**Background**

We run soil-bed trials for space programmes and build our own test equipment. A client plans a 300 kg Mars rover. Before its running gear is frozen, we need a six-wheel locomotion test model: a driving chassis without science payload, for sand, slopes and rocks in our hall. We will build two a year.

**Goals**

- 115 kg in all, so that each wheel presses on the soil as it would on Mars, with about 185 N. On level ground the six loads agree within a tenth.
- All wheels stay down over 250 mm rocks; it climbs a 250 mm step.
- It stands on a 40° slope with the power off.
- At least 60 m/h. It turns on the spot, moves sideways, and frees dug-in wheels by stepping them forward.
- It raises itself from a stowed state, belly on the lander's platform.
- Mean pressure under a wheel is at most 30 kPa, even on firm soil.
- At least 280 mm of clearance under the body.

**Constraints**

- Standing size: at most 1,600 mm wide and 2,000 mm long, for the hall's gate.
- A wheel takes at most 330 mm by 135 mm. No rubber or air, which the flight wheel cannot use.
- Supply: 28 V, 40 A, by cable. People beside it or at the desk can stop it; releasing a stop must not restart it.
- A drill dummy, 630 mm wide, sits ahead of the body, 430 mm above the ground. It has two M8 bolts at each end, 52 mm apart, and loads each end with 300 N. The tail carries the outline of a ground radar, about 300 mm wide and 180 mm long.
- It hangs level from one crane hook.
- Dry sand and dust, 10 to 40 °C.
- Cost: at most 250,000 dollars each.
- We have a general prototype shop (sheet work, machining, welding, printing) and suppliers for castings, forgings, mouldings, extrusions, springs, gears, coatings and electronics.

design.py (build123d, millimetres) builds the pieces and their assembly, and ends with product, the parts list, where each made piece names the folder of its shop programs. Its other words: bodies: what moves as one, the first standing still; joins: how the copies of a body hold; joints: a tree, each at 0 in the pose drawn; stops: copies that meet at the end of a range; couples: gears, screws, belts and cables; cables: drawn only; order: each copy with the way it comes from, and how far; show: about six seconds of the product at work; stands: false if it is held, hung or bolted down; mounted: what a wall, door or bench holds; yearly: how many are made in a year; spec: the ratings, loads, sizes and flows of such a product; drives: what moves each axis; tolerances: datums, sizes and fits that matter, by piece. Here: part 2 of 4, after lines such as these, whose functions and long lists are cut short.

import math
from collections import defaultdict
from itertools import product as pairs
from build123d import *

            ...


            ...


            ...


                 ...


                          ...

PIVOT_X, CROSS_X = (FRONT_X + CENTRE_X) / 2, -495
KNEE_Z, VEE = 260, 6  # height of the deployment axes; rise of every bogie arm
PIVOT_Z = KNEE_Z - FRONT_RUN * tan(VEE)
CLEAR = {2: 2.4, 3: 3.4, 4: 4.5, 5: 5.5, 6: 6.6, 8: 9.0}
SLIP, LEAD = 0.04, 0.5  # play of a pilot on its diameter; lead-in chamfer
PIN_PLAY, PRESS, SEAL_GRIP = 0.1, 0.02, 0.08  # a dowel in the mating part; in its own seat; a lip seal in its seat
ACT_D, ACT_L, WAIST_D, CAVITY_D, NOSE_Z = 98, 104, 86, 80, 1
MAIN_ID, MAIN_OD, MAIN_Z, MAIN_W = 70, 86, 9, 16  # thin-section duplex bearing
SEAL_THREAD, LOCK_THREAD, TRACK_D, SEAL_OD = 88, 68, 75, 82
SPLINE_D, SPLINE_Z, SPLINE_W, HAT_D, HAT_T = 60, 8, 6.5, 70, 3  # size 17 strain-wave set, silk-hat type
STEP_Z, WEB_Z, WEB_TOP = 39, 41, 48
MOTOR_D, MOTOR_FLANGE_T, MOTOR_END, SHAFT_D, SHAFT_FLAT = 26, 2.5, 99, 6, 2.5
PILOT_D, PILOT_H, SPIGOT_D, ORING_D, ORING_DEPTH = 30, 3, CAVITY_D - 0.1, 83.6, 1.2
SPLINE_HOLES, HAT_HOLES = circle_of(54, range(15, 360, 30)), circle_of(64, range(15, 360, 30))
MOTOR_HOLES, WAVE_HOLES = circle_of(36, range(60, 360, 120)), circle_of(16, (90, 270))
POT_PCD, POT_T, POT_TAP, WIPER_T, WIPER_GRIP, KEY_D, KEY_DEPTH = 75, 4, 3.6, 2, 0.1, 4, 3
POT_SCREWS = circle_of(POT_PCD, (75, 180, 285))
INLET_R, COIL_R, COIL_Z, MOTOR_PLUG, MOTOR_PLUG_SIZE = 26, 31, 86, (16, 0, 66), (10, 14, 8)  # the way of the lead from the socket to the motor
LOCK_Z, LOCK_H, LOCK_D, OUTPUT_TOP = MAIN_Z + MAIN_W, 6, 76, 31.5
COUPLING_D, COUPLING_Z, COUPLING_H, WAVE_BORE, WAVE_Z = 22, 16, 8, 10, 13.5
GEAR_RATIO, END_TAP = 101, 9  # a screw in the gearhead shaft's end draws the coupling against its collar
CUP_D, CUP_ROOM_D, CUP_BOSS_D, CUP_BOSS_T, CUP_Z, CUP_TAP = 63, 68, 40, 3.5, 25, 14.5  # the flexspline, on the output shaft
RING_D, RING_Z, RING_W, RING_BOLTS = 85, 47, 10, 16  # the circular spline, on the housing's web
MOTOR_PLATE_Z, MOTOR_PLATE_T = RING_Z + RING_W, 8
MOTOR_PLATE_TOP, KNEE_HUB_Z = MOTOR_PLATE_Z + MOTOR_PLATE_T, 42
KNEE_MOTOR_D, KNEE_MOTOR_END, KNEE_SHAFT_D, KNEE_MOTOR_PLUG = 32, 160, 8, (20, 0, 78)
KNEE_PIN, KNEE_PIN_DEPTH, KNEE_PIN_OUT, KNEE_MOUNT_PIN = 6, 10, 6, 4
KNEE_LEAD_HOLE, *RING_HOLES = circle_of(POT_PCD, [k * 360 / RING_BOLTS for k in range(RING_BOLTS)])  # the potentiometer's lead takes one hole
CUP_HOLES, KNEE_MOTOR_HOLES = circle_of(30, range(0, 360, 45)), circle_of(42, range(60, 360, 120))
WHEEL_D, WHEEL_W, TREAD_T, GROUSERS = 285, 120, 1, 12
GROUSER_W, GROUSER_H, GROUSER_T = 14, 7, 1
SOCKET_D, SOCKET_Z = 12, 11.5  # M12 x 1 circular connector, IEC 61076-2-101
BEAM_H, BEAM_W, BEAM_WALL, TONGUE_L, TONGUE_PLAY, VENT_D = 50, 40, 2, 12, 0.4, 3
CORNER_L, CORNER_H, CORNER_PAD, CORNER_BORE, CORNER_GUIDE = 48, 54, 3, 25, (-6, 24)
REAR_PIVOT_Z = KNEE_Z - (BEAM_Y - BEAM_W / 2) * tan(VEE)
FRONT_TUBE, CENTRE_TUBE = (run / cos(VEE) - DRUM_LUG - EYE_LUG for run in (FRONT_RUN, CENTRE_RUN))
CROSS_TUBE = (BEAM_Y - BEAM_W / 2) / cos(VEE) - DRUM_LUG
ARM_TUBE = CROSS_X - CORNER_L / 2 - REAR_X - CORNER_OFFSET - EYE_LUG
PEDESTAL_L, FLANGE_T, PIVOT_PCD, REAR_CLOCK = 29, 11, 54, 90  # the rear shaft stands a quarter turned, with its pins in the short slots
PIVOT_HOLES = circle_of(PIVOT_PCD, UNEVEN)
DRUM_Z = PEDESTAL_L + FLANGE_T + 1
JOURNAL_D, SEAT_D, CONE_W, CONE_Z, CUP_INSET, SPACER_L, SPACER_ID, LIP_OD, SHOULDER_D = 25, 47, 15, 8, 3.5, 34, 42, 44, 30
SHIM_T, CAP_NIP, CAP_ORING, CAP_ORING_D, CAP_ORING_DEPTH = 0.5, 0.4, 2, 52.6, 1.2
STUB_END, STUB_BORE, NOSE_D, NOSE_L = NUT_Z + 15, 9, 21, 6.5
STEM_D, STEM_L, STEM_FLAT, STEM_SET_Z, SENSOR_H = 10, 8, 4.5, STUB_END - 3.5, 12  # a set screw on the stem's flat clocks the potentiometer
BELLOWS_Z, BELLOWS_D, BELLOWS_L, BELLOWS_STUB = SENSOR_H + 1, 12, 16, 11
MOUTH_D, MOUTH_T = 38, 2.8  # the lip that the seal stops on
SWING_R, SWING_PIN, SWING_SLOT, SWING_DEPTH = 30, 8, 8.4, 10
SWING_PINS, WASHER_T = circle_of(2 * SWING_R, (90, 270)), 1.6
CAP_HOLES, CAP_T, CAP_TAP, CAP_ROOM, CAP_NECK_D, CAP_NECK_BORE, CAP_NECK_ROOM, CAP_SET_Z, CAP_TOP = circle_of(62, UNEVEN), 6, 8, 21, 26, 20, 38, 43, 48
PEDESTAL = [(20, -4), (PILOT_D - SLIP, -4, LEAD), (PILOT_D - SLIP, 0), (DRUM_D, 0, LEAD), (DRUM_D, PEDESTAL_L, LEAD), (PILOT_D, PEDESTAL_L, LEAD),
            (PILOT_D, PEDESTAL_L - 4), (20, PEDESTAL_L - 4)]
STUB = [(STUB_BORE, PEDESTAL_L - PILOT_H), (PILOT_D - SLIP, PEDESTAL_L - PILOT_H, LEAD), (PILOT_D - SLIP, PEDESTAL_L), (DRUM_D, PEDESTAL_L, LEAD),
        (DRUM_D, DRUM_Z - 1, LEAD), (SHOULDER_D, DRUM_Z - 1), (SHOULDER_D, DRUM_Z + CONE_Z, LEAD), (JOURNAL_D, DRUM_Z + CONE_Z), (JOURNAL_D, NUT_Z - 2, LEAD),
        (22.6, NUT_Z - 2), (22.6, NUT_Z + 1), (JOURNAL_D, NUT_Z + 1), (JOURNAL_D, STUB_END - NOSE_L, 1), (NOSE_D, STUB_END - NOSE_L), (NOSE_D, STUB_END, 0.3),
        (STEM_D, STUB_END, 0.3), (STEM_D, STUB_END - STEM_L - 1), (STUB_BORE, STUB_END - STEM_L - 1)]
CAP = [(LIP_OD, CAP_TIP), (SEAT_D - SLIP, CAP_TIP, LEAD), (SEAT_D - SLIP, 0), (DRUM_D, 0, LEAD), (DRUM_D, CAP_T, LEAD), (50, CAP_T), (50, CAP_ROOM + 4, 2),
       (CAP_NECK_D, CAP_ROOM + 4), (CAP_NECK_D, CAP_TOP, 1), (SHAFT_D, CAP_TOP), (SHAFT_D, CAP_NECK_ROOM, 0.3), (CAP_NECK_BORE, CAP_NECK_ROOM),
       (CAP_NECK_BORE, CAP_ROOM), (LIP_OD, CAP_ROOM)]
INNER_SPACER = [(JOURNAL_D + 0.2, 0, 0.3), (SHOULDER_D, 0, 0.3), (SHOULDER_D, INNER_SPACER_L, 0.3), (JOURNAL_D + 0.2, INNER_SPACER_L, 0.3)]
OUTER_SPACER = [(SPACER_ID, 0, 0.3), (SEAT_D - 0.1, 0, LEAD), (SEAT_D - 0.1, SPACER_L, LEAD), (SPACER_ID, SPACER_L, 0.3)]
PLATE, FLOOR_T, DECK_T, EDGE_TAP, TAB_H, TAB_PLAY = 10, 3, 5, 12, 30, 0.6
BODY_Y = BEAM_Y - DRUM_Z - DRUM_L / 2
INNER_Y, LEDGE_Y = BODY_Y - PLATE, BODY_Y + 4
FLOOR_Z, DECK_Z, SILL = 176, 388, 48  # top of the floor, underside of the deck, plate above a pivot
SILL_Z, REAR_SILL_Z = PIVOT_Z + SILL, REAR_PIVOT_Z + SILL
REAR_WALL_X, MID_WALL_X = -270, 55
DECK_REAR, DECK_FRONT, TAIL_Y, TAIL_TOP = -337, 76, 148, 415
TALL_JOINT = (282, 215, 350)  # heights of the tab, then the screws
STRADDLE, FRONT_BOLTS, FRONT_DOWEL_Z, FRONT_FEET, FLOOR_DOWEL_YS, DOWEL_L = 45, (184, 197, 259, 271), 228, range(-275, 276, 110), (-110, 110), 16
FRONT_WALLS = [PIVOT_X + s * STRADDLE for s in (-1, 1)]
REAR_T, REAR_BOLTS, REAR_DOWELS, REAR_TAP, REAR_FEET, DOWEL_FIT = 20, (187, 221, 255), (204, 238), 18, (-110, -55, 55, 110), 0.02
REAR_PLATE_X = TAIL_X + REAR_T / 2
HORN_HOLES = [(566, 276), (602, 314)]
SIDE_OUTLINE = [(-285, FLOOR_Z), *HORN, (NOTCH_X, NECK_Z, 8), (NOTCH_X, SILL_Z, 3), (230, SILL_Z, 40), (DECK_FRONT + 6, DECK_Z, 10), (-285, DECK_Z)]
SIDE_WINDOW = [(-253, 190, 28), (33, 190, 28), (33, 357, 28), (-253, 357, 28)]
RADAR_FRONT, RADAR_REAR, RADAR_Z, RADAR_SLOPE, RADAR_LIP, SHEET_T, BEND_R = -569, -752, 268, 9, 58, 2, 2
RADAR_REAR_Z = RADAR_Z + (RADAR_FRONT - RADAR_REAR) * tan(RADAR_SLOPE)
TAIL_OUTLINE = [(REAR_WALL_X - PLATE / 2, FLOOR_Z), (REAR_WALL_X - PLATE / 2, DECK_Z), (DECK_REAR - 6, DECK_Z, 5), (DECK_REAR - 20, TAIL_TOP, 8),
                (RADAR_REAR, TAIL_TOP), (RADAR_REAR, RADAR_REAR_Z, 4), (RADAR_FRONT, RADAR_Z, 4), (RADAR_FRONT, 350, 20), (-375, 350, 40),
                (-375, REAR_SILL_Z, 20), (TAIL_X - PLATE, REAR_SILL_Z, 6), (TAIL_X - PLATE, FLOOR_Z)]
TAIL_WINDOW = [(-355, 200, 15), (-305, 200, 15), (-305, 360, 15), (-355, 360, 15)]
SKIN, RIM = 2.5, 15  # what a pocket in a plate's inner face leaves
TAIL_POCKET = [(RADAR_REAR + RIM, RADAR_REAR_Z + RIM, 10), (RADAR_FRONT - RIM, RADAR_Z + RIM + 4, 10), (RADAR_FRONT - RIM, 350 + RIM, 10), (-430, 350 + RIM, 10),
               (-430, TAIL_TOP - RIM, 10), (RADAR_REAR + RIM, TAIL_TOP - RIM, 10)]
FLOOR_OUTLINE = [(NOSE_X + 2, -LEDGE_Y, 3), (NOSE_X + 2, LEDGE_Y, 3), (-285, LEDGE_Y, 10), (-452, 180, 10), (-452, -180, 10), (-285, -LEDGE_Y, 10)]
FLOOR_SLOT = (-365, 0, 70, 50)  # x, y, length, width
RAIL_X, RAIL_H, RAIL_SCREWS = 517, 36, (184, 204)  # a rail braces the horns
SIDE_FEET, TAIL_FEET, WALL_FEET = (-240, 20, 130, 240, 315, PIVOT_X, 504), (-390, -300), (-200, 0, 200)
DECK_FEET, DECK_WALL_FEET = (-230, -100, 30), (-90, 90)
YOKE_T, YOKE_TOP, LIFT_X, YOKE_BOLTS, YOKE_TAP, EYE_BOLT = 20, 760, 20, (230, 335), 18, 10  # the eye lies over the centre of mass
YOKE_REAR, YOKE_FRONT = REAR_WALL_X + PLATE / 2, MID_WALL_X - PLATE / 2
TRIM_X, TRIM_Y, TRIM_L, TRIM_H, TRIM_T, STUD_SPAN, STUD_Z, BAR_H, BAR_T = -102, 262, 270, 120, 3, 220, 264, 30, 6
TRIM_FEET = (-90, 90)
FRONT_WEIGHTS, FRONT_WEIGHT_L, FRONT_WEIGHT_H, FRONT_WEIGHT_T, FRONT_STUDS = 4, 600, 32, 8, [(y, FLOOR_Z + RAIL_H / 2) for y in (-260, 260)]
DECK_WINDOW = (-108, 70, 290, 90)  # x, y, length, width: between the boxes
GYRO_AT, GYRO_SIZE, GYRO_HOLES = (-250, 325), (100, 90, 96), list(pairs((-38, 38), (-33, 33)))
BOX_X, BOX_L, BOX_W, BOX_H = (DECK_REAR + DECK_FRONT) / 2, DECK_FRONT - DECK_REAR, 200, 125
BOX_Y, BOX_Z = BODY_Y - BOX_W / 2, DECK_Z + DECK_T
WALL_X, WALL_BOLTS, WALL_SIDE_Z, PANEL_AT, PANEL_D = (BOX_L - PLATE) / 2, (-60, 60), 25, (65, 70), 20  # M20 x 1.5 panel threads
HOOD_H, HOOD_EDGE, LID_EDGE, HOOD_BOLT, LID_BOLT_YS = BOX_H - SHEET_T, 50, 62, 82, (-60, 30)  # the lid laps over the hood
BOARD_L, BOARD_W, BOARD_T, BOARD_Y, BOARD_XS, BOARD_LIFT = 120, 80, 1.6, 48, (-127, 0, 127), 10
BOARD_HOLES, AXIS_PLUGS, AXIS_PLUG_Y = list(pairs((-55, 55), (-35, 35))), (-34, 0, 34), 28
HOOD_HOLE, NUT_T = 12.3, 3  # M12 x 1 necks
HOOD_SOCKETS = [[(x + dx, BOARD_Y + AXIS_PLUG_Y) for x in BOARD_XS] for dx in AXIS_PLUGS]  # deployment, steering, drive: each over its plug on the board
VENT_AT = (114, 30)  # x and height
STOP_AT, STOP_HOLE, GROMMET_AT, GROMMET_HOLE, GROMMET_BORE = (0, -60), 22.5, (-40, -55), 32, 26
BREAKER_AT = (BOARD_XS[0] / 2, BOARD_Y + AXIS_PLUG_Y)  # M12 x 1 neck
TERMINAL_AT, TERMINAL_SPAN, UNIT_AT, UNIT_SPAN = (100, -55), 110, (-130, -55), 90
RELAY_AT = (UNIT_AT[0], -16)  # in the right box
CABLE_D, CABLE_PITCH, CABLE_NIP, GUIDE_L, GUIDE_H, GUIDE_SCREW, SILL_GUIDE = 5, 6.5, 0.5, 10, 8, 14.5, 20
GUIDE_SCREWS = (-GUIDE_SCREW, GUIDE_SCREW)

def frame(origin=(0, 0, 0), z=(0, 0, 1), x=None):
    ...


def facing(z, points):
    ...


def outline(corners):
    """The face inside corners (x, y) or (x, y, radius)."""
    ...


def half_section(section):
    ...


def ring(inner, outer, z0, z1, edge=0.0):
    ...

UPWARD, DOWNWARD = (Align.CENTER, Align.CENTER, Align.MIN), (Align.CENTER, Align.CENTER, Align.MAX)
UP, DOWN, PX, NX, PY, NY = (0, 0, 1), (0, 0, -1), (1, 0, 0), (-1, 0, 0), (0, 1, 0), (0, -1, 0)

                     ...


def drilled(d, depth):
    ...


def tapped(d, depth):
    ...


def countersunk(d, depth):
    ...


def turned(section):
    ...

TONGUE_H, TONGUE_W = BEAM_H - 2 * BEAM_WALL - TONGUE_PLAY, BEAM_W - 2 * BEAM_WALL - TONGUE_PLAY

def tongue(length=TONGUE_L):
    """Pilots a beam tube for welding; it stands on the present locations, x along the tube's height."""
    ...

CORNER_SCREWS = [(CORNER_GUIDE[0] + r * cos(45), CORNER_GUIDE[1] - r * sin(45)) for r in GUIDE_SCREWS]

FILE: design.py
def make_corner_block():
    x, y = CORNER_L / 2, CORNER_H / 2
    with BuildPart() as block:
        extrude(outline([(-x, -y), (x, -y, 2), (x, y, 2), (-x, y)]), BEAM_W)
        with Locations(frame((-CORNER_L / 2, 0, BEAM_W / 2), NX, PY)):
            tongue()
        with Locations((0, 0, BEAM_W)):
            Box(TONGUE_W, TONGUE_H - 0.4, CORNER_PAD, align=UPWARD)
        with Locations((0, 0, BEAM_W + CORNER_PAD)):
            drilled(CORNER_BORE, 36)
        with Locations(*[frame((along, s * CORNER_H / 2, z), (0, s, 0)) for s in (-1, 1) for along, z in CORNER_SCREWS]):
            tapped(3, 6.5)
    return block.part


def beam_tube(length, mitre=0):
    """Along z, x upward; the vent for welding lies underneath."""
    with BuildPart() as tube:
        with BuildSketch():
            RectangleRounded(BEAM_H, BEAM_W, BEAM_WALL)
            Rectangle(BEAM_H - 2 * BEAM_WALL, BEAM_W - 2 * BEAM_WALL, mode=Mode.SUBTRACT)
        extrude(amount=length + BEAM_H)
        split(bisect_by=Plane((0, 0, length), z_dir=(-sin(mitre), 0, cos(mitre))), keep=Keep.BOTTOM)
        with facing(NX, [(-BEAM_H / 2, 0, length / 2)]):
            drilled(VENT_D, 2 * BEAM_WALL)
    return tube.part


def make_front_tube(): return beam_tube(FRONT_TUBE)
def make_centre_tube(): return beam_tube(CENTRE_TUBE)
def make_arm_tube(): return beam_tube(ARM_TUBE)
def make_cross_tube(): return beam_tube(CROSS_TUBE, VEE)


def make_pedestal():
    with BuildPart() as pedestal:
        revolve(half_section(PEDESTAL), Axis.Z)
        with Locations(*at_z(PIVOT_HOLES, PEDESTAL_L)):
            drilled(CLEAR[8], PEDESTAL_L)
    return pedestal.part


def make_pivot_shaft():
    with BuildPart() as shaft:
        revolve(half_section(STUB), Axis.Z)
        for d, spots in (8, PIVOT_HOLES), (SWING_PIN - PRESS, SWING_PINS):
            with Locations(*at_z(spots, DRUM_Z - 1)):
                drilled(d, FLANGE_T)
        with facing(NY, [(0, -NOSE_D / 2, STEM_SET_Z)]):
            drilled(3, NOSE_D / 2)
    return shaft.part


def make_pivot_cap():
    with BuildPart() as cap:
        revolve(half_section(CAP), Axis.Z)
        with Locations(*at_z(CAP_HOLES, CAP_T)):
            drilled(CLEAR[4], CAP_T)
        with facing(NY, [(0, -CAP_NECK_D / 2, CAP_SET_Z)]):
            drilled(3, CAP_NECK_D / 2)
    return cap.part


def make_inner_spacer(): return turned(INNER_SPACER)
def make_outer_spacer(): return turned(OUTER_SPACER)


def make_cable_guide():
    half = GUIDE_SCREW + 4.5
    with BuildPart() as guide:
        with BuildSketch(Plane.XZ):
            add(outline([(-half, 0), (half, 0), (half, GUIDE_H, 1), (-half, GUIDE_H, 1)]))
            with GridLocations(CABLE_PITCH, 0, 3, 1):
                SlotOverall(2 * (CABLE_D - CABLE_NIP), CABLE_D + 0.3, rotation=90, mode=Mode.SUBTRACT)
        extrude(amount=GUIDE_L / 2, both=True)
        with Locations(*[(x, 0, GUIDE_H) for x in GUIDE_SCREWS]):
            drilled(CLEAR[3], GUIDE_H)
    return guide.part


# Body: each upright plate is drawn flat, y being its height

def edge_holes(d, out, points, thickness=PLATE, depth=EDGE_TAP):
    with facing(out, at_z(points, thickness / 2)):
        tapped(d, depth)


def mortises(joints):
    """In a sketch: the slot and the screw holes for each plate that butts here."""
    for x, (tab, *heights) in joints:
        with Locations((x, tab)):
            Rectangle(PLATE + TAB_PLAY, TAB_H + TAB_PLAY, mode=Mode.SUBTRACT)
        with Locations(*[(x, z) for z in heights]):
            Circle(CLEAR[5] / 2, mode=Mode.SUBTRACT)


def pivot_seat(x, z, clock=0):
    with Locations(Pos(x, z) * Rot(0, 0, clock)):
        Circle(PILOT_D / 2, mode=Mode.SUBTRACT)
        with Locations(*PIVOT_HOLES):
            Circle(CLEAR[8] / 2, mode=Mode.SUBTRACT)


def window(x0, x1, z0, z1, r=20):
    add(outline([(x0, z0, r), (x1, z0, r), (x1, z1, r), (x0, z1, r)]), mode=Mode.SUBTRACT)


def cross_plate(half, top, joint):
    """In a sketch: a plate between two others, with a tab at each end."""
    with Locations((0, FLOOR_Z)):
        Rectangle(2 * half, top - FLOOR_Z, align=(Align.CENTER, Align.MIN))
    with Locations((0, joint[0])):
        Rectangle(2 * (half + PLATE - 0.5), TAB_H)


def cross_plate_ends(half, heights):
    for s in -1, 1:
        edge_holes(5, (s, 0, 0), [(s * half, z) for z in heights])


SIDE_JOINTS = [(REAR_WALL_X, TALL_JOINT), (MID_WALL_X, TALL_JOINT)]
FRONT_SCREWS = list(pairs(FRONT_WALLS, FRONT_BOLTS))
SILL_SCREWS = [s * SILL_GUIDE + x for s in (-1, 1) for x in GUIDE_SCREWS]


def make_side_plate():
    with BuildPart() as plate:
        with BuildSketch():
            add(outline(SIDE_OUTLINE))
            add(outline(SIDE_WINDOW), mode=Mode.SUBTRACT)
            mortises(SIDE_JOINTS)
            pivot_seat(PIVOT_X, PIVOT_Z)
        extrude(amount=PLATE)
        for d, spots in ((CLEAR[5], [*FRONT_SCREWS, *pairs([RAIL_X], RAIL_SCREWS)]), (KNEE_PIN + DOWEL_FIT, pairs(FRONT_WALLS, [FRONT_DOWEL_Z])),
                         (CLEAR[8], HORN_HOLES)):
            with Locations(*at_z(spots, PLATE)):
                drilled(d, PLATE)
        edge_holes(4, NY, [(x, FLOOR_Z) for x in SIDE_FEET], depth=10)
        edge_holes(4, PY, [(x, DECK_Z) for x in DECK_FEET], depth=10)
        edge_holes(3, PY, [(PIVOT_X + x, SILL_Z) for x in SILL_SCREWS], depth=6.5)
    return plate.part


def bulkhead(windows, joints=(), holes=()):
    with BuildPart() as plate:
        with BuildSketch():
            cross_plate(INNER_Y, DECK_Z, TALL_JOINT)
            for y0, y1 in windows:
                window(y0, y1, FLOOR_Z + 26, DECK_Z - 26)
            mortises(joints)
            with Locations(*[(0, z) for z in YOKE_BOLTS]):
                Circle(CLEAR[8] / 2, mode=Mode.SUBTRACT)
            with Locations((0, TALL_JOINT[0])):
                Rectangle(YOKE_T + TAB_PLAY, TAB_H + TAB_PLAY, mode=Mode.SUBTRACT)
            for y, z, d in holes:
                with Locations((y, z)):
                    Circle(d / 2, mode=Mode.SUBTRACT)
        extrude(amount=PLATE)
        cross_plate_ends(INNER_Y, TALL_JOINT[1:])
        edge_holes(4, NY, [(y, FLOOR_Z) for y in WALL_FEET], depth=10)
        edge_holes(4, PY, [(y, DECK_Z) for y in DECK_WALL_FEET], depth=10)
    return plate.part


def make_middle_bulkhead():
    return bulkhead([(-290, -35), (35, 290)])


def make_rear_bulkhead():
    gyro = [(GYRO_AT[0] + y, GYRO_AT[1] + z, CLEAR[5]) for y, z in GYRO_HOLES] + [(*GYRO_AT, 20)]
    return bulkhead([(-122, -35), (35, 122), (174, 294)], [(s * TAIL_Y, TALL_JOINT) for s in (-1, 1)], gyro)


def make_front_bulkhead():
    with BuildPart() as plate:
        with BuildSketch():
            with Locations((0, FLOOR_Z)):
                Rectangle(2 * INNER_Y, SILL_Z - FLOOR_Z, align=(Align.CENTER, Align.MIN))
            for y in -180, 0, 180:
                window(y - 75, y + 75, FLOOR_Z + 26, SILL_Z - 26)
        extrude(amount=PLATE)
        cross_plate_ends(INNER_Y, FRONT_BOLTS)
        edge_holes(4, NY, [(y, FLOOR_Z) for y in FRONT_FEET], depth=10)
        for s in -1, 1:
            with facing((s, 0, 0), [(s * INNER_Y, FRONT_DOWEL_Z, PLATE / 2)]):
                drilled(KNEE_PIN - PRESS, KNEE_PIN_DEPTH + 1)
        with facing(NY, [(y, FLOOR_Z, PLATE / 2) for y in FLOOR_DOWEL_YS]):
            drilled(KNEE_PIN - PRESS, DOWEL_L - FLOOR_T + 1)
    return plate.part


def make_rear_plate():
    half = TAIL_Y - PLATE / 2
    with BuildPart() as plate:
        with BuildSketch():
            with Locations((0, FLOOR_Z)):
                Rectangle(2 * half, REAR_SILL_Z - FLOOR_Z, align=(Align.CENTER, Align.MIN))
            pivot_seat(0, REAR_PIVOT_Z, -REAR_CLOCK)
        extrude(amount=REAR_T)
        for s in -1, 1:
            edge_holes(8, (s, 0, 0), [(s * half, z) for z in REAR_BOLTS], REAR_T, REAR_TAP)
            with facing((s, 0, 0), [(s * half, z, REAR_T / 2) for z in REAR_DOWELS]):
                drilled(KNEE_PIN - PRESS, KNEE_PIN_DEPTH + 1)
        edge_holes(4, NY, [(y, FLOOR_Z) for y in REAR_FEET], REAR_T, 10)
        edge_holes(3, PY, [(y, REAR_SILL_Z) for y in SILL_SCREWS], depth=6.5)
    return plate.part


RADAR_DOWN = (-sin(RADAR_SLOPE), -cos(RADAR_SLOPE), 0)
RADAR_FEET = [(RADAR_FRONT - run, RADAR_Z + run * tan(RADAR_SLOPE)) for run in (25, 158)]
RADAR_BACK, RADAR_TOP = (RADAR_REAR, 385), [(RADAR_REAR + 25, TAIL_TOP), (RADAR_FRONT - 25, TAIL_TOP)]


def make_tail_plate():
    front = REAR_WALL_X - PLATE / 2
    with BuildPart() as plate:
        with BuildSketch():
            add(outline(TAIL_OUTLINE))
            add(outline(TAIL_WINDOW), mode=Mode.SUBTRACT)
            with Locations((front, TALL_JOINT[0])):
                Rectangle(2 * (PLATE - 0.5), TAB_H)
            for d, heights in (CLEAR[8], REAR_BOLTS), (KNEE_PIN + DOWEL_FIT, REAR_DOWELS):
                with Locations(*[(REAR_PLATE_X, z) for z in heights]):
                    Circle(d / 2, mode=Mode.SUBTRACT)
        extrude(amount=PLATE)
        extrude(outline(TAIL_POCKET), PLATE - SKIN, dir=UP, mode=Mode.SUBTRACT)
        edge_holes(5, PX, [(front, z) for z in TALL_JOINT[1:]])
        edge_holes(4, NY, [(x, FLOOR_Z) for x in TAIL_FEET], depth=10)
        for out, spots in (RADAR_DOWN, RADAR_FEET), (NX, [RADAR_BACK]), (PY, RADAR_TOP):
            edge_holes(4, out, spots, depth=10)
    return plate.part


def make_left_tail_plate(): return mirror(make_tail_plate(), Plane.XY.offset(PLATE / 2))


RADAR_HALF, LIP_X = TAIL_Y + PLATE / 2, RADAR_FRONT + TAB_PLAY
LIP_Z = RADAR_Z - TAB_PLAY * tan(RADAR_SLOPE)


def make_radar_tray():
    """Closes the ground-radar dummy between the tail plates; drawn with y up, like them."""
    t, drop, lean = SHEET_T, SHEET_T / cos(RADAR_SLOPE), SHEET_T * tan(RADAR_SLOPE)
    with BuildPart() as tray:
        extrude(outline([(RADAR_REAR, TAIL_TOP), (RADAR_REAR - t, TAIL_TOP), (RADAR_REAR - t, RADAR_REAR_Z - drop + lean, BEND_R + t),
                         (LIP_X + t, LIP_Z - drop - lean, BEND_R + t), (LIP_X + t, LIP_Z + RADAR_LIP), (LIP_X, LIP_Z + RADAR_LIP),
                         (LIP_X, LIP_Z, BEND_R), (RADAR_REAR, RADAR_REAR_Z, BEND_R)]), RADAR_HALF, both=True)
        for out, spots in (RADAR_DOWN, RADAR_FEET), (NX, [RADAR_BACK]):
            with facing(out, [Vector(*p, s * TAIL_Y) + Vector(out) * t for p in spots for s in (-1, 1)]):
                drilled(CLEAR[4], t)
    return tray.part


def make_radar_lid():
    with BuildPart() as lid:
        with BuildSketch():
            with Locations(((RADAR_REAR + RADAR_FRONT) / 2, 0)):
                RectangleRounded(RADAR_FRONT - RADAR_REAR + 2 * SHEET_T, 2 * RADAR_HALF, 2)
            with Locations(*[(x, s * TAIL_Y) for x, _ in RADAR_TOP for s in (-1, 1)]):
                Circle(CLEAR[4] / 2, mode=Mode.SUBTRACT)
        extrude(amount=SHEET_T)
    return lid.part


def make_front_rail():
    with BuildPart() as rail:
        with Locations((0, FLOOR_Z)):
            Box(2 * INNER_Y, RAIL_H, PLATE, align=(Align.CENTER, Align.MIN, Align.MIN))
        cross_plate_ends(INNER_Y, RAIL_SCREWS)
        with Locations(*at_z(FRONT_STUDS, PLATE)):
            drilled(8, PLATE)
        edge_holes(4, NY, [(y, FLOOR_Z) for y in WALL_FEET], depth=10)
    return rail.part


def make_lifting_yoke():
    with BuildPart() as yoke:
        with BuildSketch():
            add(outline([(YOKE_REAR, FLOOR_Z + 20), (YOKE_FRONT, FLOOR_Z + 20), (YOKE_FRONT, BOX_Z + 20, 40), (LIFT_X + 24, YOKE_TOP, 6),
                         (LIFT_X - 24, YOKE_TOP, 6), (YOKE_REAR, BOX_Z + 20, 40)]))
            window(YOKE_REAR + 36, YOKE_FRONT - 36, FLOOR_Z + 44, DECK_Z - 20)
            add(outline([(YOKE_REAR + 34, BOX_Z + 15, 16), (YOKE_FRONT - 28, BOX_Z + 15, 16), (LIFT_X - 2, YOKE_TOP - 12, 20)]), mode=Mode.SUBTRACT)
            with Locations((YOKE_REAR, TALL_JOINT[0]), (YOKE_FRONT, TALL_JOINT[0])):
                Rectangle(2 * (PLATE - 0.5), TAB_H)
        extrude(amount=YOKE_T)
        for out, x in (NX, YOKE_REAR), (PX, YOKE_FRONT):
            edge_holes(8, out, [(x, z) for z in YOKE_BOLTS], YOKE_T, YOKE_TAP)
        edge_holes(EYE_BOLT, PY, [(LIFT_X, YOKE_TOP)], YOKE_T, 2 * EYE_BOLT)
    return yoke.part


SIDE_Y = BODY_Y - PLATE / 2
FLOOR_SCREWS = ([(x, s * SIDE_Y) for x in SIDE_FEET for s in (-1, 1)] + [(x, s * TAIL_Y) for x in TAIL_FEET for s in (-1, 1)]
                + [*pairs((REAR_WALL_X, MID_WALL_X, RAIL_X), WALL_FEET), *pairs(FRONT_WALLS, FRONT_FEET)] + [(REAR_PLATE_X, y) for y in REAR_FEET])
TRIM_SCREWS = [(TRIM_X + x, s * (TRIM_Y + PLATE / 2)) for x in TRIM_FEET for s in (-1, 1)]
DECK_SCREWS = [(x, s * SIDE_Y) for x in DECK_FEET for s in (-1, 1)] + list(pairs((REAR_WALL_X, MID_WALL_X), DECK_WALL_FEET))


def make_floor():
    with BuildPart() as floor:
        with BuildSketch():
            add(outline(FLOOR_OUTLINE))
            with Locations(FLOOR_SLOT[:2]):
                RectangleRounded(*FLOOR_SLOT[2:], 12, mode=Mode.SUBTRACT)
        extrude(amount=FLOOR_T)
        with facing(DOWN, at_z(FLOOR_SCREWS + TRIM_SCREWS, 0)):
            countersunk(4, FLOOR_T)
        with Locations(*at_z(pairs(FRONT_WALLS, FLOOR_DOWEL_YS), FLOOR_T)):
            drilled(KNEE_PIN + DOWEL_FIT, FLOOR_T)
    return floor.part


def on_deck(points):
    """Places in both electronics boxes, which stand back to back."""
    return [(BOX_X + s * x, s * (BOX_Y + y)) for x, y in points for s in (-1, 1)]


def either_side(at, span):
    return [(at[0] + s * span / 2, at[1]) for s in (-1, 1)]


SPACER_SPOTS = [(x + dx, BOARD_Y + dy) for x in BOARD_XS for dx, dy in BOARD_HOLES]
UNIT_SPOTS = either_side(TERMINAL_AT, TERMINAL_SPAN) + either_side(UNIT_AT, UNIT_SPAN)
RELAY_SPOTS = either_side(RELAY_AT, UNIT_SPAN)
WALL_SPOTS, HOOD_SPOTS, LID_SPOTS = (list(pairs((-WALL_X, WALL_X), ys)) for ys in (WALL_BOLTS, [HOOD_BOLT], LID_BOLT_YS))

def make_deck():
    with BuildPart() as deck:
        with BuildSketch():
            with Locations((BOX_X, 0)):
                Rectangle(BOX_L, 2 * LEDGE_Y)
            with Locations(((YOKE_REAR + YOKE_FRONT) / 2, 0)):
                Rectangle(YOKE_FRONT - YOKE_REAR + 1, YOKE_T + 1, mode=Mode.SUBTRACT)
            with Locations(*[(DECK_WINDOW[0], s * DECK_WINDOW[1]) for s in (-1, 1)]):
                RectangleRounded(*DECK_WINDOW[2:], 20, mode=Mode.SUBTRACT)
        extrude(amount=DECK_T)
        with Locations(*at_z(DECK_SCREWS, DECK_T)):
            countersunk(4, DECK_T)
        for d, spots in (3, SPACER_SPOTS), (4, UNIT_SPOTS), (CLEAR[4], WALL_SPOTS), (GROMMET_HOLE, [GROMMET_AT]):
            with Locations(*at_z(on_deck(spots), DECK_T)):
                drilled(d, DECK_T)
        with Locations(*at_z(on_deck(RELAY_SPOTS)[::2], DECK_T)):
            drilled(4, DECK_T)
    return deck.part


def make_end_wall():
    half, top, ledge, step = BOX_W / 2 - SHEET_T, BOX_H - SHEET_T, HOOD_H - SHEET_T, HOOD_EDGE - TAB_PLAY
    with BuildPart() as wall:
        extrude(outline([(-half, 0), (half, 0), (half, ledge, BEND_R + 1), (step, ledge), (step, top), (-half, top, BEND_R + 1)]), PLATE)
        with Locations((*PANEL_AT, PLATE)):
            drilled(PANEL_D, PLATE)
        for out, spots in ((NY, [(x, 0) for x in WALL_BOLTS]), (PY, [(HOOD_BOLT, ledge), *[(x, top) for x in LID_BOLT_YS]]),
                           (NX, [(-half, WALL_SIDE_Z)]), (PX, [(half, WALL_SIDE_Z)])):
            edge_holes(4, out, spots, depth=10)
    return wall.part


def box_sheet(side, height, edge, holes, wall_holes):
    """One long wall of a box, folded over into its top as far as edge."""
    outer, inner, t = side * BOX_W / 2, side * (BOX_W / 2 - SHEET_T), SHEET_T
    with BuildPart() as sheet:
        with BuildSketch(Plane.YZ):
            add(outline([(outer, 0), (inner, 0), (inner, height - t, BEND_R), (edge, height - t), (edge, height), (outer, height, BEND_R + t)]))
        extrude(amount=BOX_L / 2, both=True)
        for d, spots in holes:
            with Locations(*at_z(spots, height)):
                drilled(d, t)
        for d, x, z in wall_holes:
            with facing((0, side, 0), [(x, outer, z)]):
                drilled(d, t)
    return sheet.part


WALL_SCREWS = [(CLEAR[4], x, WALL_SIDE_Z) for x in (-WALL_X, WALL_X)]
# With the lid off and the harness unplugged, the hood's four screws free it, and the boards lie open from above
HOOD = (1, HOOD_H, HOOD_EDGE, [(CLEAR[4], HOOD_SPOTS), (HOOD_HOLE, [*sum(HOOD_SOCKETS, []), BREAKER_AT])], [*WALL_SCREWS, (HOOD_HOLE, *VENT_AT)])
BOX_LID = (-1, BOX_H, LID_EDGE, [(CLEAR[4], LID_SPOTS), (STOP_HOLE, [STOP_AT])], WALL_SCREWS)


def make_hood(): return box_sheet(*HOOD)
def make_box_lid(): return box_sheet(*BOX_LID)


def make_drive_board():
    with BuildPart() as board:
        with BuildSketch():
            Rectangle(BOARD_L, BOARD_W)
            with Locations(*BOARD_HOLES):
                Circle(1.6, mode=Mode.SUBTRACT)
        extrude(amount=BOARD_T)
    return board.part


STUDS = either_side((0, STUD_Z - FLOOR_Z), STUD_SPAN)


def make_trim_holder():
    with BuildPart() as holder:
        with BuildSketch():
            add(outline([(-TRIM_L / 2, 0), (TRIM_L / 2, 0), (TRIM_L / 2, TRIM_H, 10), (-TRIM_L / 2, TRIM_H, 10)]))
            window(-80, 80, 26, TRIM_H - 26)
        extrude(amount=PLATE)
        with Locations(*at_z(STUDS, PLATE)):
            drilled(8, PLATE)
        edge_holes(4, NY, [(x, 0) for x in TRIM_FEET], depth=10)
    return holder.part


def make_trim_weight():
    with BuildPart() as weight:
        extrude(outline([(-TRIM_L / 2, 4, 10), (TRIM_L / 2, 4, 10), (TRIM_L / 2, TRIM_H, 10), (-TRIM_L / 2, TRIM_H, 10)]), TRIM_T)
        with Locations(*at_z(STUDS, TRIM_T)):
            drilled(CLEAR[8], TRIM_T)
    return weight.part


def make_front_weight():
    with BuildPart() as weight:
        with BuildSketch():
            with Locations((0, FRONT_STUDS[0][1])):
                RectangleRounded(FRONT_WEIGHT_L, FRONT_WEIGHT_H, 4)
            with Locations(*FRONT_STUDS):
                Circle(CLEAR[8] / 2, mode=Mode.SUBTRACT)
        extrude(amount=FRONT_WEIGHT_T)
    return weight.part


def make_clamp_bar():
    with BuildPart() as bar:
        with BuildSketch():
            with Locations((0, STUD_Z - FLOOR_Z)):
                SlotCenterToCenter(STUD_SPAN, BAR_H)
        extrude(amount=BAR_T)
        with Locations(*at_z(STUDS, BAR_T)):
            drilled(CLEAR[8], BAR_T)
    return bar.part


# Bought parts, to their catalogue sizes

HEADS = {"ISO4762": {2: (3.8, 2), 3: (5.5, 3), 4: (7, 4), 5: (8.5, 5), 6: (10, 6), 8: (13, 8)}, "ISO7380": {3: (5.7, 1.65), 4: (7.6, 2.2), 5: (9.5, 2.75)},
         "ISO10642": {4: (8.96, 2.48)}}


def hexagon(across, z0, z1, mode=Mode.ADD):
    extrude(Face(Wire.make_polygon([(*polar(across / 2 / cos(30), a), z0) for a in range(0, 360, 60)])), z1 - z0, dir=UP, mode=mode)


def make_screw(kind, d, length):
    shank = [(0, -length), (d, -length, 0.12 * d)]
    if kind == "ISO4026":
        head, top = [(d, 0), (0, 0)], 0
    else:
        across, high = HEADS[kind][d]
        head, top = {"ISO4762": ([(d, 0), (across, 0), (across, high, 0.1 * high), (0, high)], high),
                     "ISO7380": ([(d, 0), (across, 0), (across, 0.15 * high), (0.8 * across, 0.65 * high), (0.8 * d, high), (0, high)], high),
                     "ISO10642": ([(d, -high), (across, 0), (0, 0)], 0)}[kind]
    with BuildPart() as screw:
        revolve(half_section(shank + head), Axis.Z)
        hexagon({"ISO4762": 0.8, "ISO4026": 0.5}.get(kind, 0.62) * d, top - 0.4 * d, top, Mode.SUBTRACT)
    return screw.part


def make_hexagon_screw(length):
    with BuildPart() as screw:
        revolve(half_section([(0, -length), (8, -length, 0.6), (8, 0), (0, 0)]), Axis.Z)
        hexagon(13, 0, 5.3)
    return screw.part


def make_dowel(d, length): return turned(ring(0, d, 0, length, 0.1 * d))


WASHERS = {3: (3.2, 9, 1), 4: (4.3, 12, 1.6), 8: (8.4, 16, WASHER_T)}


def make_washer(d): return turned(ring(*WASHERS[d][:2], 0, WASHERS[d][2]))


def make_blind_rivet():
    """As set: from outside, with nothing held behind it."""
    grip = GROUSER_T + TREAD_T
    return turned([(0, -grip - 3), (3, -grip - 3), (4.2, -grip - 1), (4.2, -grip), (3, -grip), (3, 0), (6, 0), (4.6, 0.7), (1.8, 1), (1.8, -1), (0, -1)])


def make_o_ring(bore, cord=1.5):
    with BuildPart() as seal:
        Torus((bore + cord) / 2, cord / 2)
    return seal.part


def make_main_bearing_inner(more=0): return turned(wider(ring(MAIN_ID, 76, MAIN_Z, LOCK_Z, LEAD), more))


def make_main_bearing_outer(more=0):
    return turned(wider([(76.1, MAIN_Z + 1), (80, MAIN_Z + 1), (80, MAIN_Z), (MAIN_OD, MAIN_Z, LEAD), (MAIN_OD, LOCK_Z, LEAD),
                         (80, LOCK_Z), (80, LOCK_Z - 1), (76.1, LOCK_Z - 1)], more))


def lip_seal(shaft, seat, z):
    """As fitted: the lip bears on the shaft."""
    return turned([(shaft + 0.6, z), (seat + SEAL_GRIP, z, LEAD), (seat + SEAL_GRIP, z + 5, 0.3), (seat - 1.6, z + 5), (seat - 1.6, z + 1.5),
                   (shaft + 1.6, z + 1.5), (shaft + 1.6, z + 4), (shaft - SEAL_GRIP, z + 4), (shaft - SEAL_GRIP, z + 2.5)])


def make_output_seal(more=0): return lip_seal(TRACK_D + more, SEAL_OD + more, 3.5)
def make_pivot_seal(): return lip_seal(SHOULDER_D, LIP_OD, DRUM_Z + MOUTH_T)


def make_circular_spline():
    with BuildPart() as spline:
        revolve(half_section(ring(44, SPLINE_D - SLIP, SPLINE_Z, SPLINE_Z + SPLINE_W, LEAD)), Axis.Z)
        with Locations(*at_z(SPLINE_HOLES, SPLINE_Z + SPLINE_W)):
            drilled(CLEAR[3], SPLINE_W)
    return spline.part


def make_flexspline():
    mouth, hat = SPLINE_Z + 1, WEB_Z - HAT_T
    with BuildPart() as flex:
        revolve(half_section([(42.6, mouth), (43.9, mouth), (43.9, mouth + 7), (43.4, mouth + 8), (43.4, hat), (HAT_D - SLIP, hat), (HAT_D - SLIP, WEB_Z, LEAD),
                              (58, WEB_Z), (58, hat + 0.5), (42.6, hat + 0.5)]), Axis.Z)
        with Locations(*at_z(HAT_HOLES, WEB_Z)):
            drilled(CLEAR[3], HAT_T)
    return flex.part


def make_wave_generator():
    """Its cam floats on the hub by an Oldham coupling, and centres itself in the flexspline."""
    with BuildPart() as wave_plug:
        revolve(half_section([(26, SPLINE_Z + 1.5), (42.5, SPLINE_Z + 1.5, 0.3), (42.5, COUPLING_Z, LEAD),
                              (WAVE_BORE, COUPLING_Z, LEAD), (WAVE_BORE, WAVE_Z), (26, WAVE_Z)]), Axis.Z)
        with Locations(*at_z(WAVE_HOLES, COUPLING_Z)):
            drilled(CLEAR[3], COUPLING_Z - WAVE_Z)
    return wave_plug.part


GEARHEAD_Z, MOTOR_FACE = COUPLING_Z + COUPLING_H + 1, WEB_TOP + MOTOR_FLANGE_T


def make_motor_module():
    """From the output end: planetary gearhead, detent brake with the mounting flange, brushed motor, encoder; one keyed socket serves them all."""
    with BuildPart() as module:
        revolve(half_section([(0, GEARHEAD_Z + 8.1), (SHAFT_D + 0.1, GEARHEAD_Z + 8.1), (SHAFT_D + 0.1, GEARHEAD_Z), (MOTOR_D - SLIP, GEARHEAD_Z, LEAD),
                              (MOTOR_D - SLIP, WEB_TOP), (44, WEB_TOP), (44, MOTOR_FACE), (28, MOTOR_FACE), (28, 55, LEAD),
                              (MOTOR_D, 55), (MOTOR_D, 93, LEAD), (22, 93), (22, MOTOR_END, 1), (0, MOTOR_END)]), Axis.Z)
        with Locations(*at_z(MOTOR_HOLES, MOTOR_FACE)):
            drilled(CLEAR[3], MOTOR_FLANGE_T)
        with Locations(MOTOR_PLUG):
            Box(*MOTOR_PLUG_SIZE)
    return module.part


def flat_on(across, z0, z1):
    with Locations((across, 0, z0)):
        Box(STEM_D, STEM_D, z1 - z0, align=(Align.MIN, Align.CENTER, Align.MIN), mode=Mode.SUBTRACT)


def gearhead_shaft(d, end, collar, top, screw):
    """In a part: a shaft with a collar, and a thread in its end."""
    revolve(half_section([(0, end), (d - 0.02, end, 0.3), (d - 0.02, collar), (d + 2, collar), (d + 2, collar + 0.9), (d - 0.02, collar + 0.9),
                          (d - 0.02, top), (0, top)]), Axis.Z)
    with facing(DOWN, [(0, 0, end)]):
        drilled(screw, END_TAP)


def make_motor_shaft():
    with BuildPart() as shaft:
        gearhead_shaft(SHAFT_D, WAVE_Z + 0.5, GEARHEAD_Z - 1, GEARHEAD_Z + 8, 3)
        flat_on(SHAFT_FLAT, WAVE_Z, GEARHEAD_Z - 1.5)
    return shaft.part


KNEE_GEARHEAD_Z, KNEE_MOTOR_FACE, KEY_W = MOTOR_PLATE_Z + 1, MOTOR_PLATE_TOP + MOTOR_FLANGE_T, 2  # parallel key 2 x 2, DIN 6885


def make_knee_motor_module():
    d, face = KNEE_MOTOR_D, KNEE_GEARHEAD_Z
    with BuildPart() as module:
        revolve(half_section([(0, face + 8.1), (KNEE_SHAFT_D + 0.1, face + 8.1), (KNEE_SHAFT_D + 0.1, face), (d - SLIP, face, LEAD), (d - SLIP, MOTOR_PLATE_TOP),
                              (50, MOTOR_PLATE_TOP), (50, KNEE_MOTOR_FACE), (d, KNEE_MOTOR_FACE), (d, KNEE_MOTOR_END - 9, LEAD), (d - 4, KNEE_MOTOR_END - 9),
                              (d - 4, KNEE_MOTOR_END, 1), (0, KNEE_MOTOR_END)]), Axis.Z)
        with Locations(*at_z(KNEE_MOTOR_HOLES, KNEE_MOTOR_FACE)):
            drilled(CLEAR[3], MOTOR_FLANGE_T)
        with Locations(KNEE_MOTOR_PLUG):
            Box(*MOTOR_PLUG_SIZE)
    return module.part


def make_knee_motor_shaft():
    with BuildPart() as shaft:
        gearhead_shaft(KNEE_SHAFT_D, KNEE_HUB_Z + 0.5, KNEE_GEARHEAD_Z - 1, KNEE_GEARHEAD_Z + 8, 4)
        with Locations((KNEE_SHAFT_D / 2 - 0.2, 0, KNEE_HUB_Z + 2)):
            Box(KEY_W, KEY_W, 12, align=UPWARD)
    return shaft.part


def make_knee_wave_generator():
    """Its cam floats on the keyed hub by an Oldham coupling."""
    with BuildPart() as wave_plug:
        revolve(half_section([(KNEE_SHAFT_D, KNEE_HUB_Z), (26, KNEE_HUB_Z, LEAD), (26, RING_Z + 1), (CUP_D - 0.9, RING_Z + 1, LEAD), (CUP_D - 0.9, MOTOR_PLATE_Z - 1, 0.3),
                              (26, MOTOR_PLATE_Z - 1), (26, MOTOR_PLATE_Z), (KNEE_SHAFT_D, MOTOR_PLATE_Z, 0.3)]), Axis.Z)
        with Locations((KNEE_SHAFT_D / 2, 0, KNEE_HUB_Z)):
            Box(KEY_W, KEY_W + 0.02, MOTOR_PLATE_Z - KNEE_HUB_Z, align=UPWARD, mode=Mode.SUBTRACT)
    return wave_plug.part


def make_knee_flexspline():
    floor, mouth = CUP_Z + CUP_BOSS_T, MOTOR_PLATE_Z - 0.5
    with BuildPart() as flex:
        revolve(half_section([(20, CUP_Z), (CUP_BOSS_D - SLIP, CUP_Z, 0.3), (CUP_BOSS_D - SLIP, floor - 0.5), (CUP_D, floor - 0.5), (CUP_D, RING_Z - 1), (CUP_D + 0.9, RING_Z),
                              (CUP_D + 0.9, mouth), (CUP_D - 0.8, mouth), (CUP_D - 0.8, floor), (20, floor)]), Axis.Z)
        with Locations(*at_z(CUP_HOLES, floor)):
            drilled(CLEAR[6], CUP_BOSS_T)
    return flex.part


def make_knee_circular_spline():
    with BuildPart() as spline:
        revolve(half_section(ring(CUP_D + 1, RING_D - SLIP / 2, RING_Z, MOTOR_PLATE_Z, LEAD)), Axis.Z)
        with Locations(*at_z([KNEE_LEAD_HOLE, *RING_HOLES], MOTOR_PLATE_Z)):
            drilled(CLEAR[4], RING_W)
    return spline.part


def make_angle_track(more=0, bore=71, screws=POT_SCREWS):
    with BuildPart() as track:
        revolve(half_section(ring(bore, CAVITY_D + more - 0.1, STEP_Z - POT_T, STEP_Z, 0.6)), Axis.Z)
        with Locations(*at_z(screws, STEP_Z)):
            drilled(2, POT_TAP)
    return track.part


def make_angle_wiper(more=0):
    """Its spigot sits in the output shaft's bore, clear of the lock ring; the sprung brush follows the track by 0.5 either way."""
    low, top = OUTPUT_TOP - KEY_DEPTH + 0.5, OUTPUT_TOP + WIPER_T
    with BuildPart() as wiper:
        revolve(half_section(wider([(SPLINE_D - 4.2, low), (SPLINE_D + WIPER_GRIP, low, 0.3), (SPLINE_D + WIPER_GRIP, OUTPUT_TOP), (78, OUTPUT_TOP), (78, top),
                                    (SPLINE_D - 4.2, top)], more)), Axis.Z)
        with Locations(((SPLINE_D + more) / 2, 0, low)):
            Cylinder((KEY_D - SLIP) / 2, OUTPUT_TOP - low, align=UPWARD)
        with Locations((-(POT_PCD + more) / 2, 0, top)):
            Box(2, 6, STEP_Z - POT_T - top, align=UPWARD)
    return wiper.part


def make_bogie_sensor():
    with BuildPart() as sensor:
        revolve(half_section([(5, -STEM_L), (STEM_D - 0.02, -STEM_L, LEAD), (STEM_D - 0.02, 0), (22, 0), (22, SENSOR_H, 1), (SHAFT_D + 0.1, SENSOR_H),
                              (SHAFT_D + 0.1, 5.9), (0, 5.9), (0, 2), (5, 2)]), Axis.Z)
        flat_on(STEM_FLAT, -STEM_L, -1)
    return sensor.part


def make_bogie_sensor_shaft():
    with BuildPart() as shaft:
        revolve(half_section(ring(0, SHAFT_D - 0.02, 6, BELLOWS_Z + 6, 0.3)), Axis.Z)
        flat_on(SHAFT_FLAT, BELLOWS_Z, BELLOWS_Z + 6)
    return shaft.part


def make_bellows_coupling():
    """Stiff in turning, soft across and along: it spares the potentiometer's bearing."""
    d, end = BELLOWS_D, BELLOWS_L + BELLOWS_STUB
    with BuildPart() as coupling:
        revolve(half_section([(SHAFT_D, 0, 0.3), (d, 0, 0.3), *[(d - 2 * (k % 2), 6 + k) for k in range(9)], (d, BELLOWS_L, 0.3), (SHAFT_D - 0.02, BELLOWS_L),
                              (SHAFT_D - 0.02, end, 0.3), (0, end), (0, 6.5), (SHAFT_D, 6.5)]), Axis.Z)
        flat_on(SHAFT_FLAT, BELLOWS_L + 2, end)
        with facing(PX, [(d / 2, 0, 3)]):
            drilled(3, d / 2)
    return coupling.part


def make_pivot_bearing_inner():
    """The cone with its rollers, on its back face."""
    return turned([(JOURNAL_D, 0), (36, 0), (36, 2), (43, 3), (38.6, CONE_W - 1), (31, CONE_W - 1), (31, CONE_W), (JOURNAL_D, CONE_W)])


def make_pivot_bearing_outer(): return turned([(43, CUP_INSET), (SEAT_D, CUP_INSET, 0.3), (SEAT_D, CONE_W, 0.3), (38.4, CONE_W)])


def make_pivot_shim(): return turned(ring(JOURNAL_D + 0.1, SHOULDER_D, 0, SHIM_T))


def make_locknut():
    with BuildPart() as nut:
        revolve(half_section([(JOURNAL_D, 0), (31.5, 0), (38, 1.8), (38, 7), (JOURNAL_D, 7)]), Axis.Z)
        with PolarLocations(19, 4):
            Box(4, 5, 14, mode=Mode.SUBTRACT)
    return nut.part


def circular_socket(d, panel):
    """Screwed into a panel whose face is z = 0; a key in its mouth clocks the plug."""
    with BuildPart() as socket:
        revolve(half_section([(0, -8), (panel, -8, LEAD), (panel, 1), (d, 1), (d, 12, LEAD), (d - 3.6, 12), (d - 3.6, 5), (0, 5)]), Axis.Z)
        hexagon(d + 2, 0, 3)
        with Locations((d / 2 - 2, 0, 8)):
            Box(1.2, 1.2, 7)
    return socket.part


def straight_plug(d, cable, length):
    return turned([(d, 4), (d + 3, 4, LEAD), (d + 3, 16, LEAD), (d + 1, 16), (d + 1, length - 14), (cable + 3, length), (cable, length), (cable, length - 8),
                   (0, length - 8), (0, 12), (d, 12)])


PLUG_L, ELBOW_H, ELBOW_L, MAIN_PLUG_L, MAIN_SOCKET_D, UMBILICAL_D = 40, 20, 30, 66, 23, 14


def make_socket(): return circular_socket(SOCKET_D, SOCKET_D)
def make_plug(): return straight_plug(SOCKET_D, CABLE_D, PLUG_L)
def make_panel_socket(): return circular_socket(MAIN_SOCKET_D, PANEL_D)


def make_umbilical_plug():
    return turned([(MAIN_SOCKET_D, 4), (28, 4, 1), (28, 22, 1), (25, 22), (25, MAIN_PLUG_L - 10), (18, MAIN_PLUG_L), (UMBILICAL_D, MAIN_PLUG_L),
                   (UMBILICAL_D, MAIN_PLUG_L - 10), (0, MAIN_PLUG_L - 10), (0, 12), (MAIN_SOCKET_D, 12)])


def make_elbow_plug():
    with BuildPart() as plug:
        revolve(half_section([(SOCKET_D, 4), (15, 4, LEAD), (15, 13, LEAD), (13, 13), (13, ELBOW_H + 6.5, 2),
                              (0, ELBOW_H + 6.5), (0, 12), (SOCKET_D, 12)]), Axis.Z)
        with facing(NY, [(0, 0, ELBOW_H)]):
            Cone(5.5, 4, ELBOW_L, align=UPWARD)
        with facing(NY, [(0, -ELBOW_L, ELBOW_H)]):
            drilled(CABLE_D, 8)
    return plug.part


def make_spacer():
    with BuildPart() as spacer:
        hexagon(5.5, 0, BOARD_LIFT)
        Cylinder(1.5, DECK_T, align=DOWNWARD)
        with Locations((0, 0, BOARD_LIFT)):
            drilled(3, 7)
    return spacer.part


def make_grommet():
    return turned([(GROMMET_BORE, -DECK_T - 2), (GROMMET_HOLE, -DECK_T - 2), (GROMMET_HOLE + 2, -DECK_T), (GROMMET_HOLE, -DECK_T),
                   (GROMMET_HOLE, 0), (GROMMET_HOLE + 6, 0), (GROMMET_HOLE + 6, 2, 1), (GROMMET_BORE, 2)])


def footed(length, width, height, span):
    """A closed unit with a foot at each end."""
    with BuildPart() as unit:
        Box(length, width, height, align=UPWARD)
        fillet(unit.edges().filter_by(Axis.Z), 3)
        Box(span + 12, 16, 3, align=UPWARD)
        with Locations(*at_z(either_side((0, 0), span), 3)):
            drilled(CLEAR[4], 3)
    return unit.part


TERMINAL_H, CONTACTOR_H, COMPUTER_H, RELAY_H = 28, 56, 40, 44


def make_terminal_block(): return footed(TERMINAL_SPAN - 14, 36, TERMINAL_H, TERMINAL_SPAN)
def make_contactor(): return footed(UNIT_SPAN - 30, 45, CONTACTOR_H, UNIT_SPAN)
def make_safety_relay(): return footed(UNIT_SPAN - 14, 22.5, RELAY_H, UNIT_SPAN)
def make_computer(): return footed(UNIT_SPAN - 12, 76, COMPUTER_H, UNIT_SPAN)


def make_stop_button():
    return turned([(0, -34), (21, -34, 1), (21, -14), (22, -14), (22, 0), (30, 0), (30, 8, 1), (20, 8), (20, 16), (40, 16), (40, 24, 2), (28, 29), (0, 30)])


def make_stop_button_nut():
    with BuildPart() as nut:
        hexagon(27, 0, 5)
        Cylinder(11, 20, mode=Mode.SUBTRACT)
    return nut.part


BREAKER_H = 36


def make_breaker():
    """Its shoulder lies under the panel, at z = 0."""
    with BuildPart() as breaker:
        Box(18, 20, BREAKER_H, align=DOWNWARD)
        revolve(half_section([(0, 0), (12, 0), (12, 10, LEAD), (7, 10), (7, 14), (10, 14, LEAD), (10, 22, 1), (0, 22)]), Axis.Z)
    return breaker.part


def make_panel_nut():
    with BuildPart() as nut:
        hexagon(14, 0, NUT_T)
        Cylinder(6, 20, mode=Mode.SUBTRACT)
    return nut.part


def make_gyro_unit():
    with BuildPart() as unit:
        Box(*GYRO_SIZE, align=UPWARD)
        fillet(unit.edges().filter_by(Axis.Z) + unit.edges().group_by(Axis.Z)[-1], 6)
        with facing(DOWN, at_z(GYRO_HOLES, 0)):
            drilled(5, 10)
    return unit.part


def make_eye_bolt():
    with BuildPart() as eye:
        revolve(half_section([(0, -17), (EYE_BOLT, -17, 1), (EYE_BOLT, 0), (25, 0), (25, 5), (18, 8), (0, 8)]), Axis.Z)
        with Locations(frame((0, 0, 22.5), PY, UP)):
            Torus(17.5, 5)
    return eye.part


def make_blanking_plug():
    with BuildPart() as plug:
        revolve(half_section(ring(0, PANEL_D, -8, 0, LEAD)), Axis.Z)
        hexagon(24, 0, 3)
    return plug.part


RESET_L = 24


def make_reset_button():
    with BuildPart() as button:
        revolve(half_section([(0, -RESET_L), (16, -RESET_L), (16, -8), (PANEL_D, -8, LEAD), (PANEL_D, 1), (18, 1), (18, 12), (12, 12),
                              (12, 20), (18, 20), (18, 34, 2), (0, 34)]), Axis.Z)
        hexagon(24, 0, 3)
    return button.part


def make_vent():
    with BuildPart() as vent:
        revolve(half_section([(7, -7), (SOCKET_D, -7, LEAD), (SOCKET_D, 1), (13, 1), (13, 6, 1), (0, 6), (0, 3), (7, 3)]), Axis.Z)
        hexagon(14, 0, 3)
        drilled(7, 7)
    return vent.part


def make_knurled_nut(): return turned([(8, 0), (16, 0), (16, 10.4), (32, 10.4), (32, 18.4), (8, 18.4)])


# Layout and order of assembly

places, bodies = defaultdict(list), defaultdict(list, frame=[])
joins, joints, couples, drives, stops, cables = [], [], [], [], [], []
HERE = Location()


def point(at, p=(0, 0, 0)):
    return [round(v, 4) for v in (at * Pos(*p)).position]


def heading(at, v):
    return [round(c, 7) for c in ((at * Pos(*v)).position - at.position).normalized()]


class Stage:
    """Copies that are put together in one frame and on one body, step by step."""

    def __init__(self, name, at, body):
        self.name, self.at, self.body, self.steps = name, at, body, []

    def view(self, at=None, body=None):
        """The same list of steps, in another frame or on another body."""
        other = Stage(self.name, self.at if at is None else at, body or self.body)
        other.steps = self.steps
        return other

    def put(self, piece, spots=(HERE,), come=UP, travel=60, along=False):
        """One step; with along, the copies join the step before."""
        names = []
        for spot in spots:
            places[piece].append(self.at * spot)
            names.append(f"{piece}-{len(places[piece])}")
        bodies[self.body] += names
        if along:
            self.steps[-1]["put"] += names
        else:
            self.steps.append({"put": list(names), "from": heading(self.at, come), "travel": travel} if self.steps else {"put": list(names)})
        return names[0] if len(names) == 1 else names

    def feed(self, piece, spots, *moves):
        """One step with several straight moves, told from the place outward."""
        self.put(piece, spots)
        self.steps[-1] = {"put": self.steps[-1]["put"], "path": [[round(c * Vector(move).length, 4) for c in heading(self.at, move)] for move in moves]}

    def screw(self, piece, points, come=UP, travel=40):
        return self.put(piece, [frame(p, come) for p in points], come, travel)

    def fit(self, group, come=UP, travel=60):
        last = {"put": ["@" + group.name], "from": heading(self.at, come), "travel": travel} if self.steps else {"put": ["@" + group.name]}
        self.steps += [{"group": group.name, "steps": group.steps}, last]


def joint(name, on, moves, at, axis=UP, **more):
    joints.append({"name": name, "type": "hinge", "on": on, "moves": moves, "at": point(at), "axis": heading(at, axis), **more})


def cable(way, d=CABLE_D, finish="#4a4540 plastic"):
    cables.append({"d": d, "finish": finish, "through": [[body, point(at, p), heading(at, v)] for body, at, p, v in way]})


def end_screw(stage, d, z):
    """Draws a hub against the collar of its gearhead's shaft."""
    under = z - WASHERS[d][2]
    stage.put(f"Washer M{d}", [Pos(0, 0, under)], DOWN, 10)
    stage.screw(f"Cap screw M{d}x8", [(0, 0, under)], DOWN, 15)


def output_cartridge(name, fixed, moving, output, part, dowel, spot):
    """The output shaft with its dowel and its bearing locked on; part names a piece of this size of actuator."""
    cartridge = Stage(f"{name} output", output, moving)
    out = cartridge.put(part("Output shaft"))
    joins.append([cartridge.put(dowel, [spot], DOWN, 20), out, "press"])
    cartridge.put(part("Main bearing inner"), travel=30)
    cartridge.view(body=fixed).put(part("Main bearing outer"), along=True)
    cartridge.put(part("Lock ring"), [Pos(0, 0, LOCK_Z)], travel=15)
    return cartridge, out


def close_output(unit, cartridge, part):
    gland = Stage(f"{unit.name} seal", unit.at, unit.body)
    joins.append([gland.put(part("Seal ring")), gland.put(part("Output seal"), travel=12), "press"])
    unit.fit(cartridge, DOWN, 65)
    unit.fit(gland, DOWN, 20)
    unit.put(part("Housing O-ring"), [Pos(0, 0, ACT_L - ORING_DEPTH / 2)], travel=10)


# Rated and peak torque, degrees a second. They hold from standstill, where a motor must also climb its detent; the gears lose half of what is left.
# At the motors' rated current: drive (39 - 10) mN m x 35 x 101 / 2 = 51 N m, steering (39 - 10) x 23 x 101 / 2 = 34, deployment (112 - 30) x 35 x 100 / 2 = 143.
# At the bridges' limits of 1.25, 1.25 and 3 A they give 78, 51 and 225 N m, and 71, 46 and 203 if a limit is 8% low.
# A wheel that pulls with its drive's peak asks 192 N m of the deployment. Unpowered, detent and gears hold 71, 46 and 210 N m
RATINGS = {"drive": (50, 70, 8.3), "steer": (30, 45, 12.5), "deploy": (140, 200, 7)}


def driven(name, kind, fixed, moving, at, axis, motor, gear, ratio, **more):
    joint(name, fixed, moving, at, axis, **more)
    joint(f"{name} rotor", fixed, f"{name} rotor", at, axis)
    couples.append({"follows": f"{name} rotor", "drive": name, "ratio": ratio, "between": gear, "unit": True})
    drives.append({"joint": name, "by": motor, **dict(zip(("rated", "peak", "speed"), RATINGS[kind])), "brake": True})


def angle_lead(body, at, hole, over, plug):
    cable([(body, at, (*hole, STEP_Z), UP), (body, at, (*hole, over + 4), UP), (body, at, Vector(plug) + (MOTOR_PLUG_SIZE[0] / 2, 0, 0), NX)], 2, "white plastic")
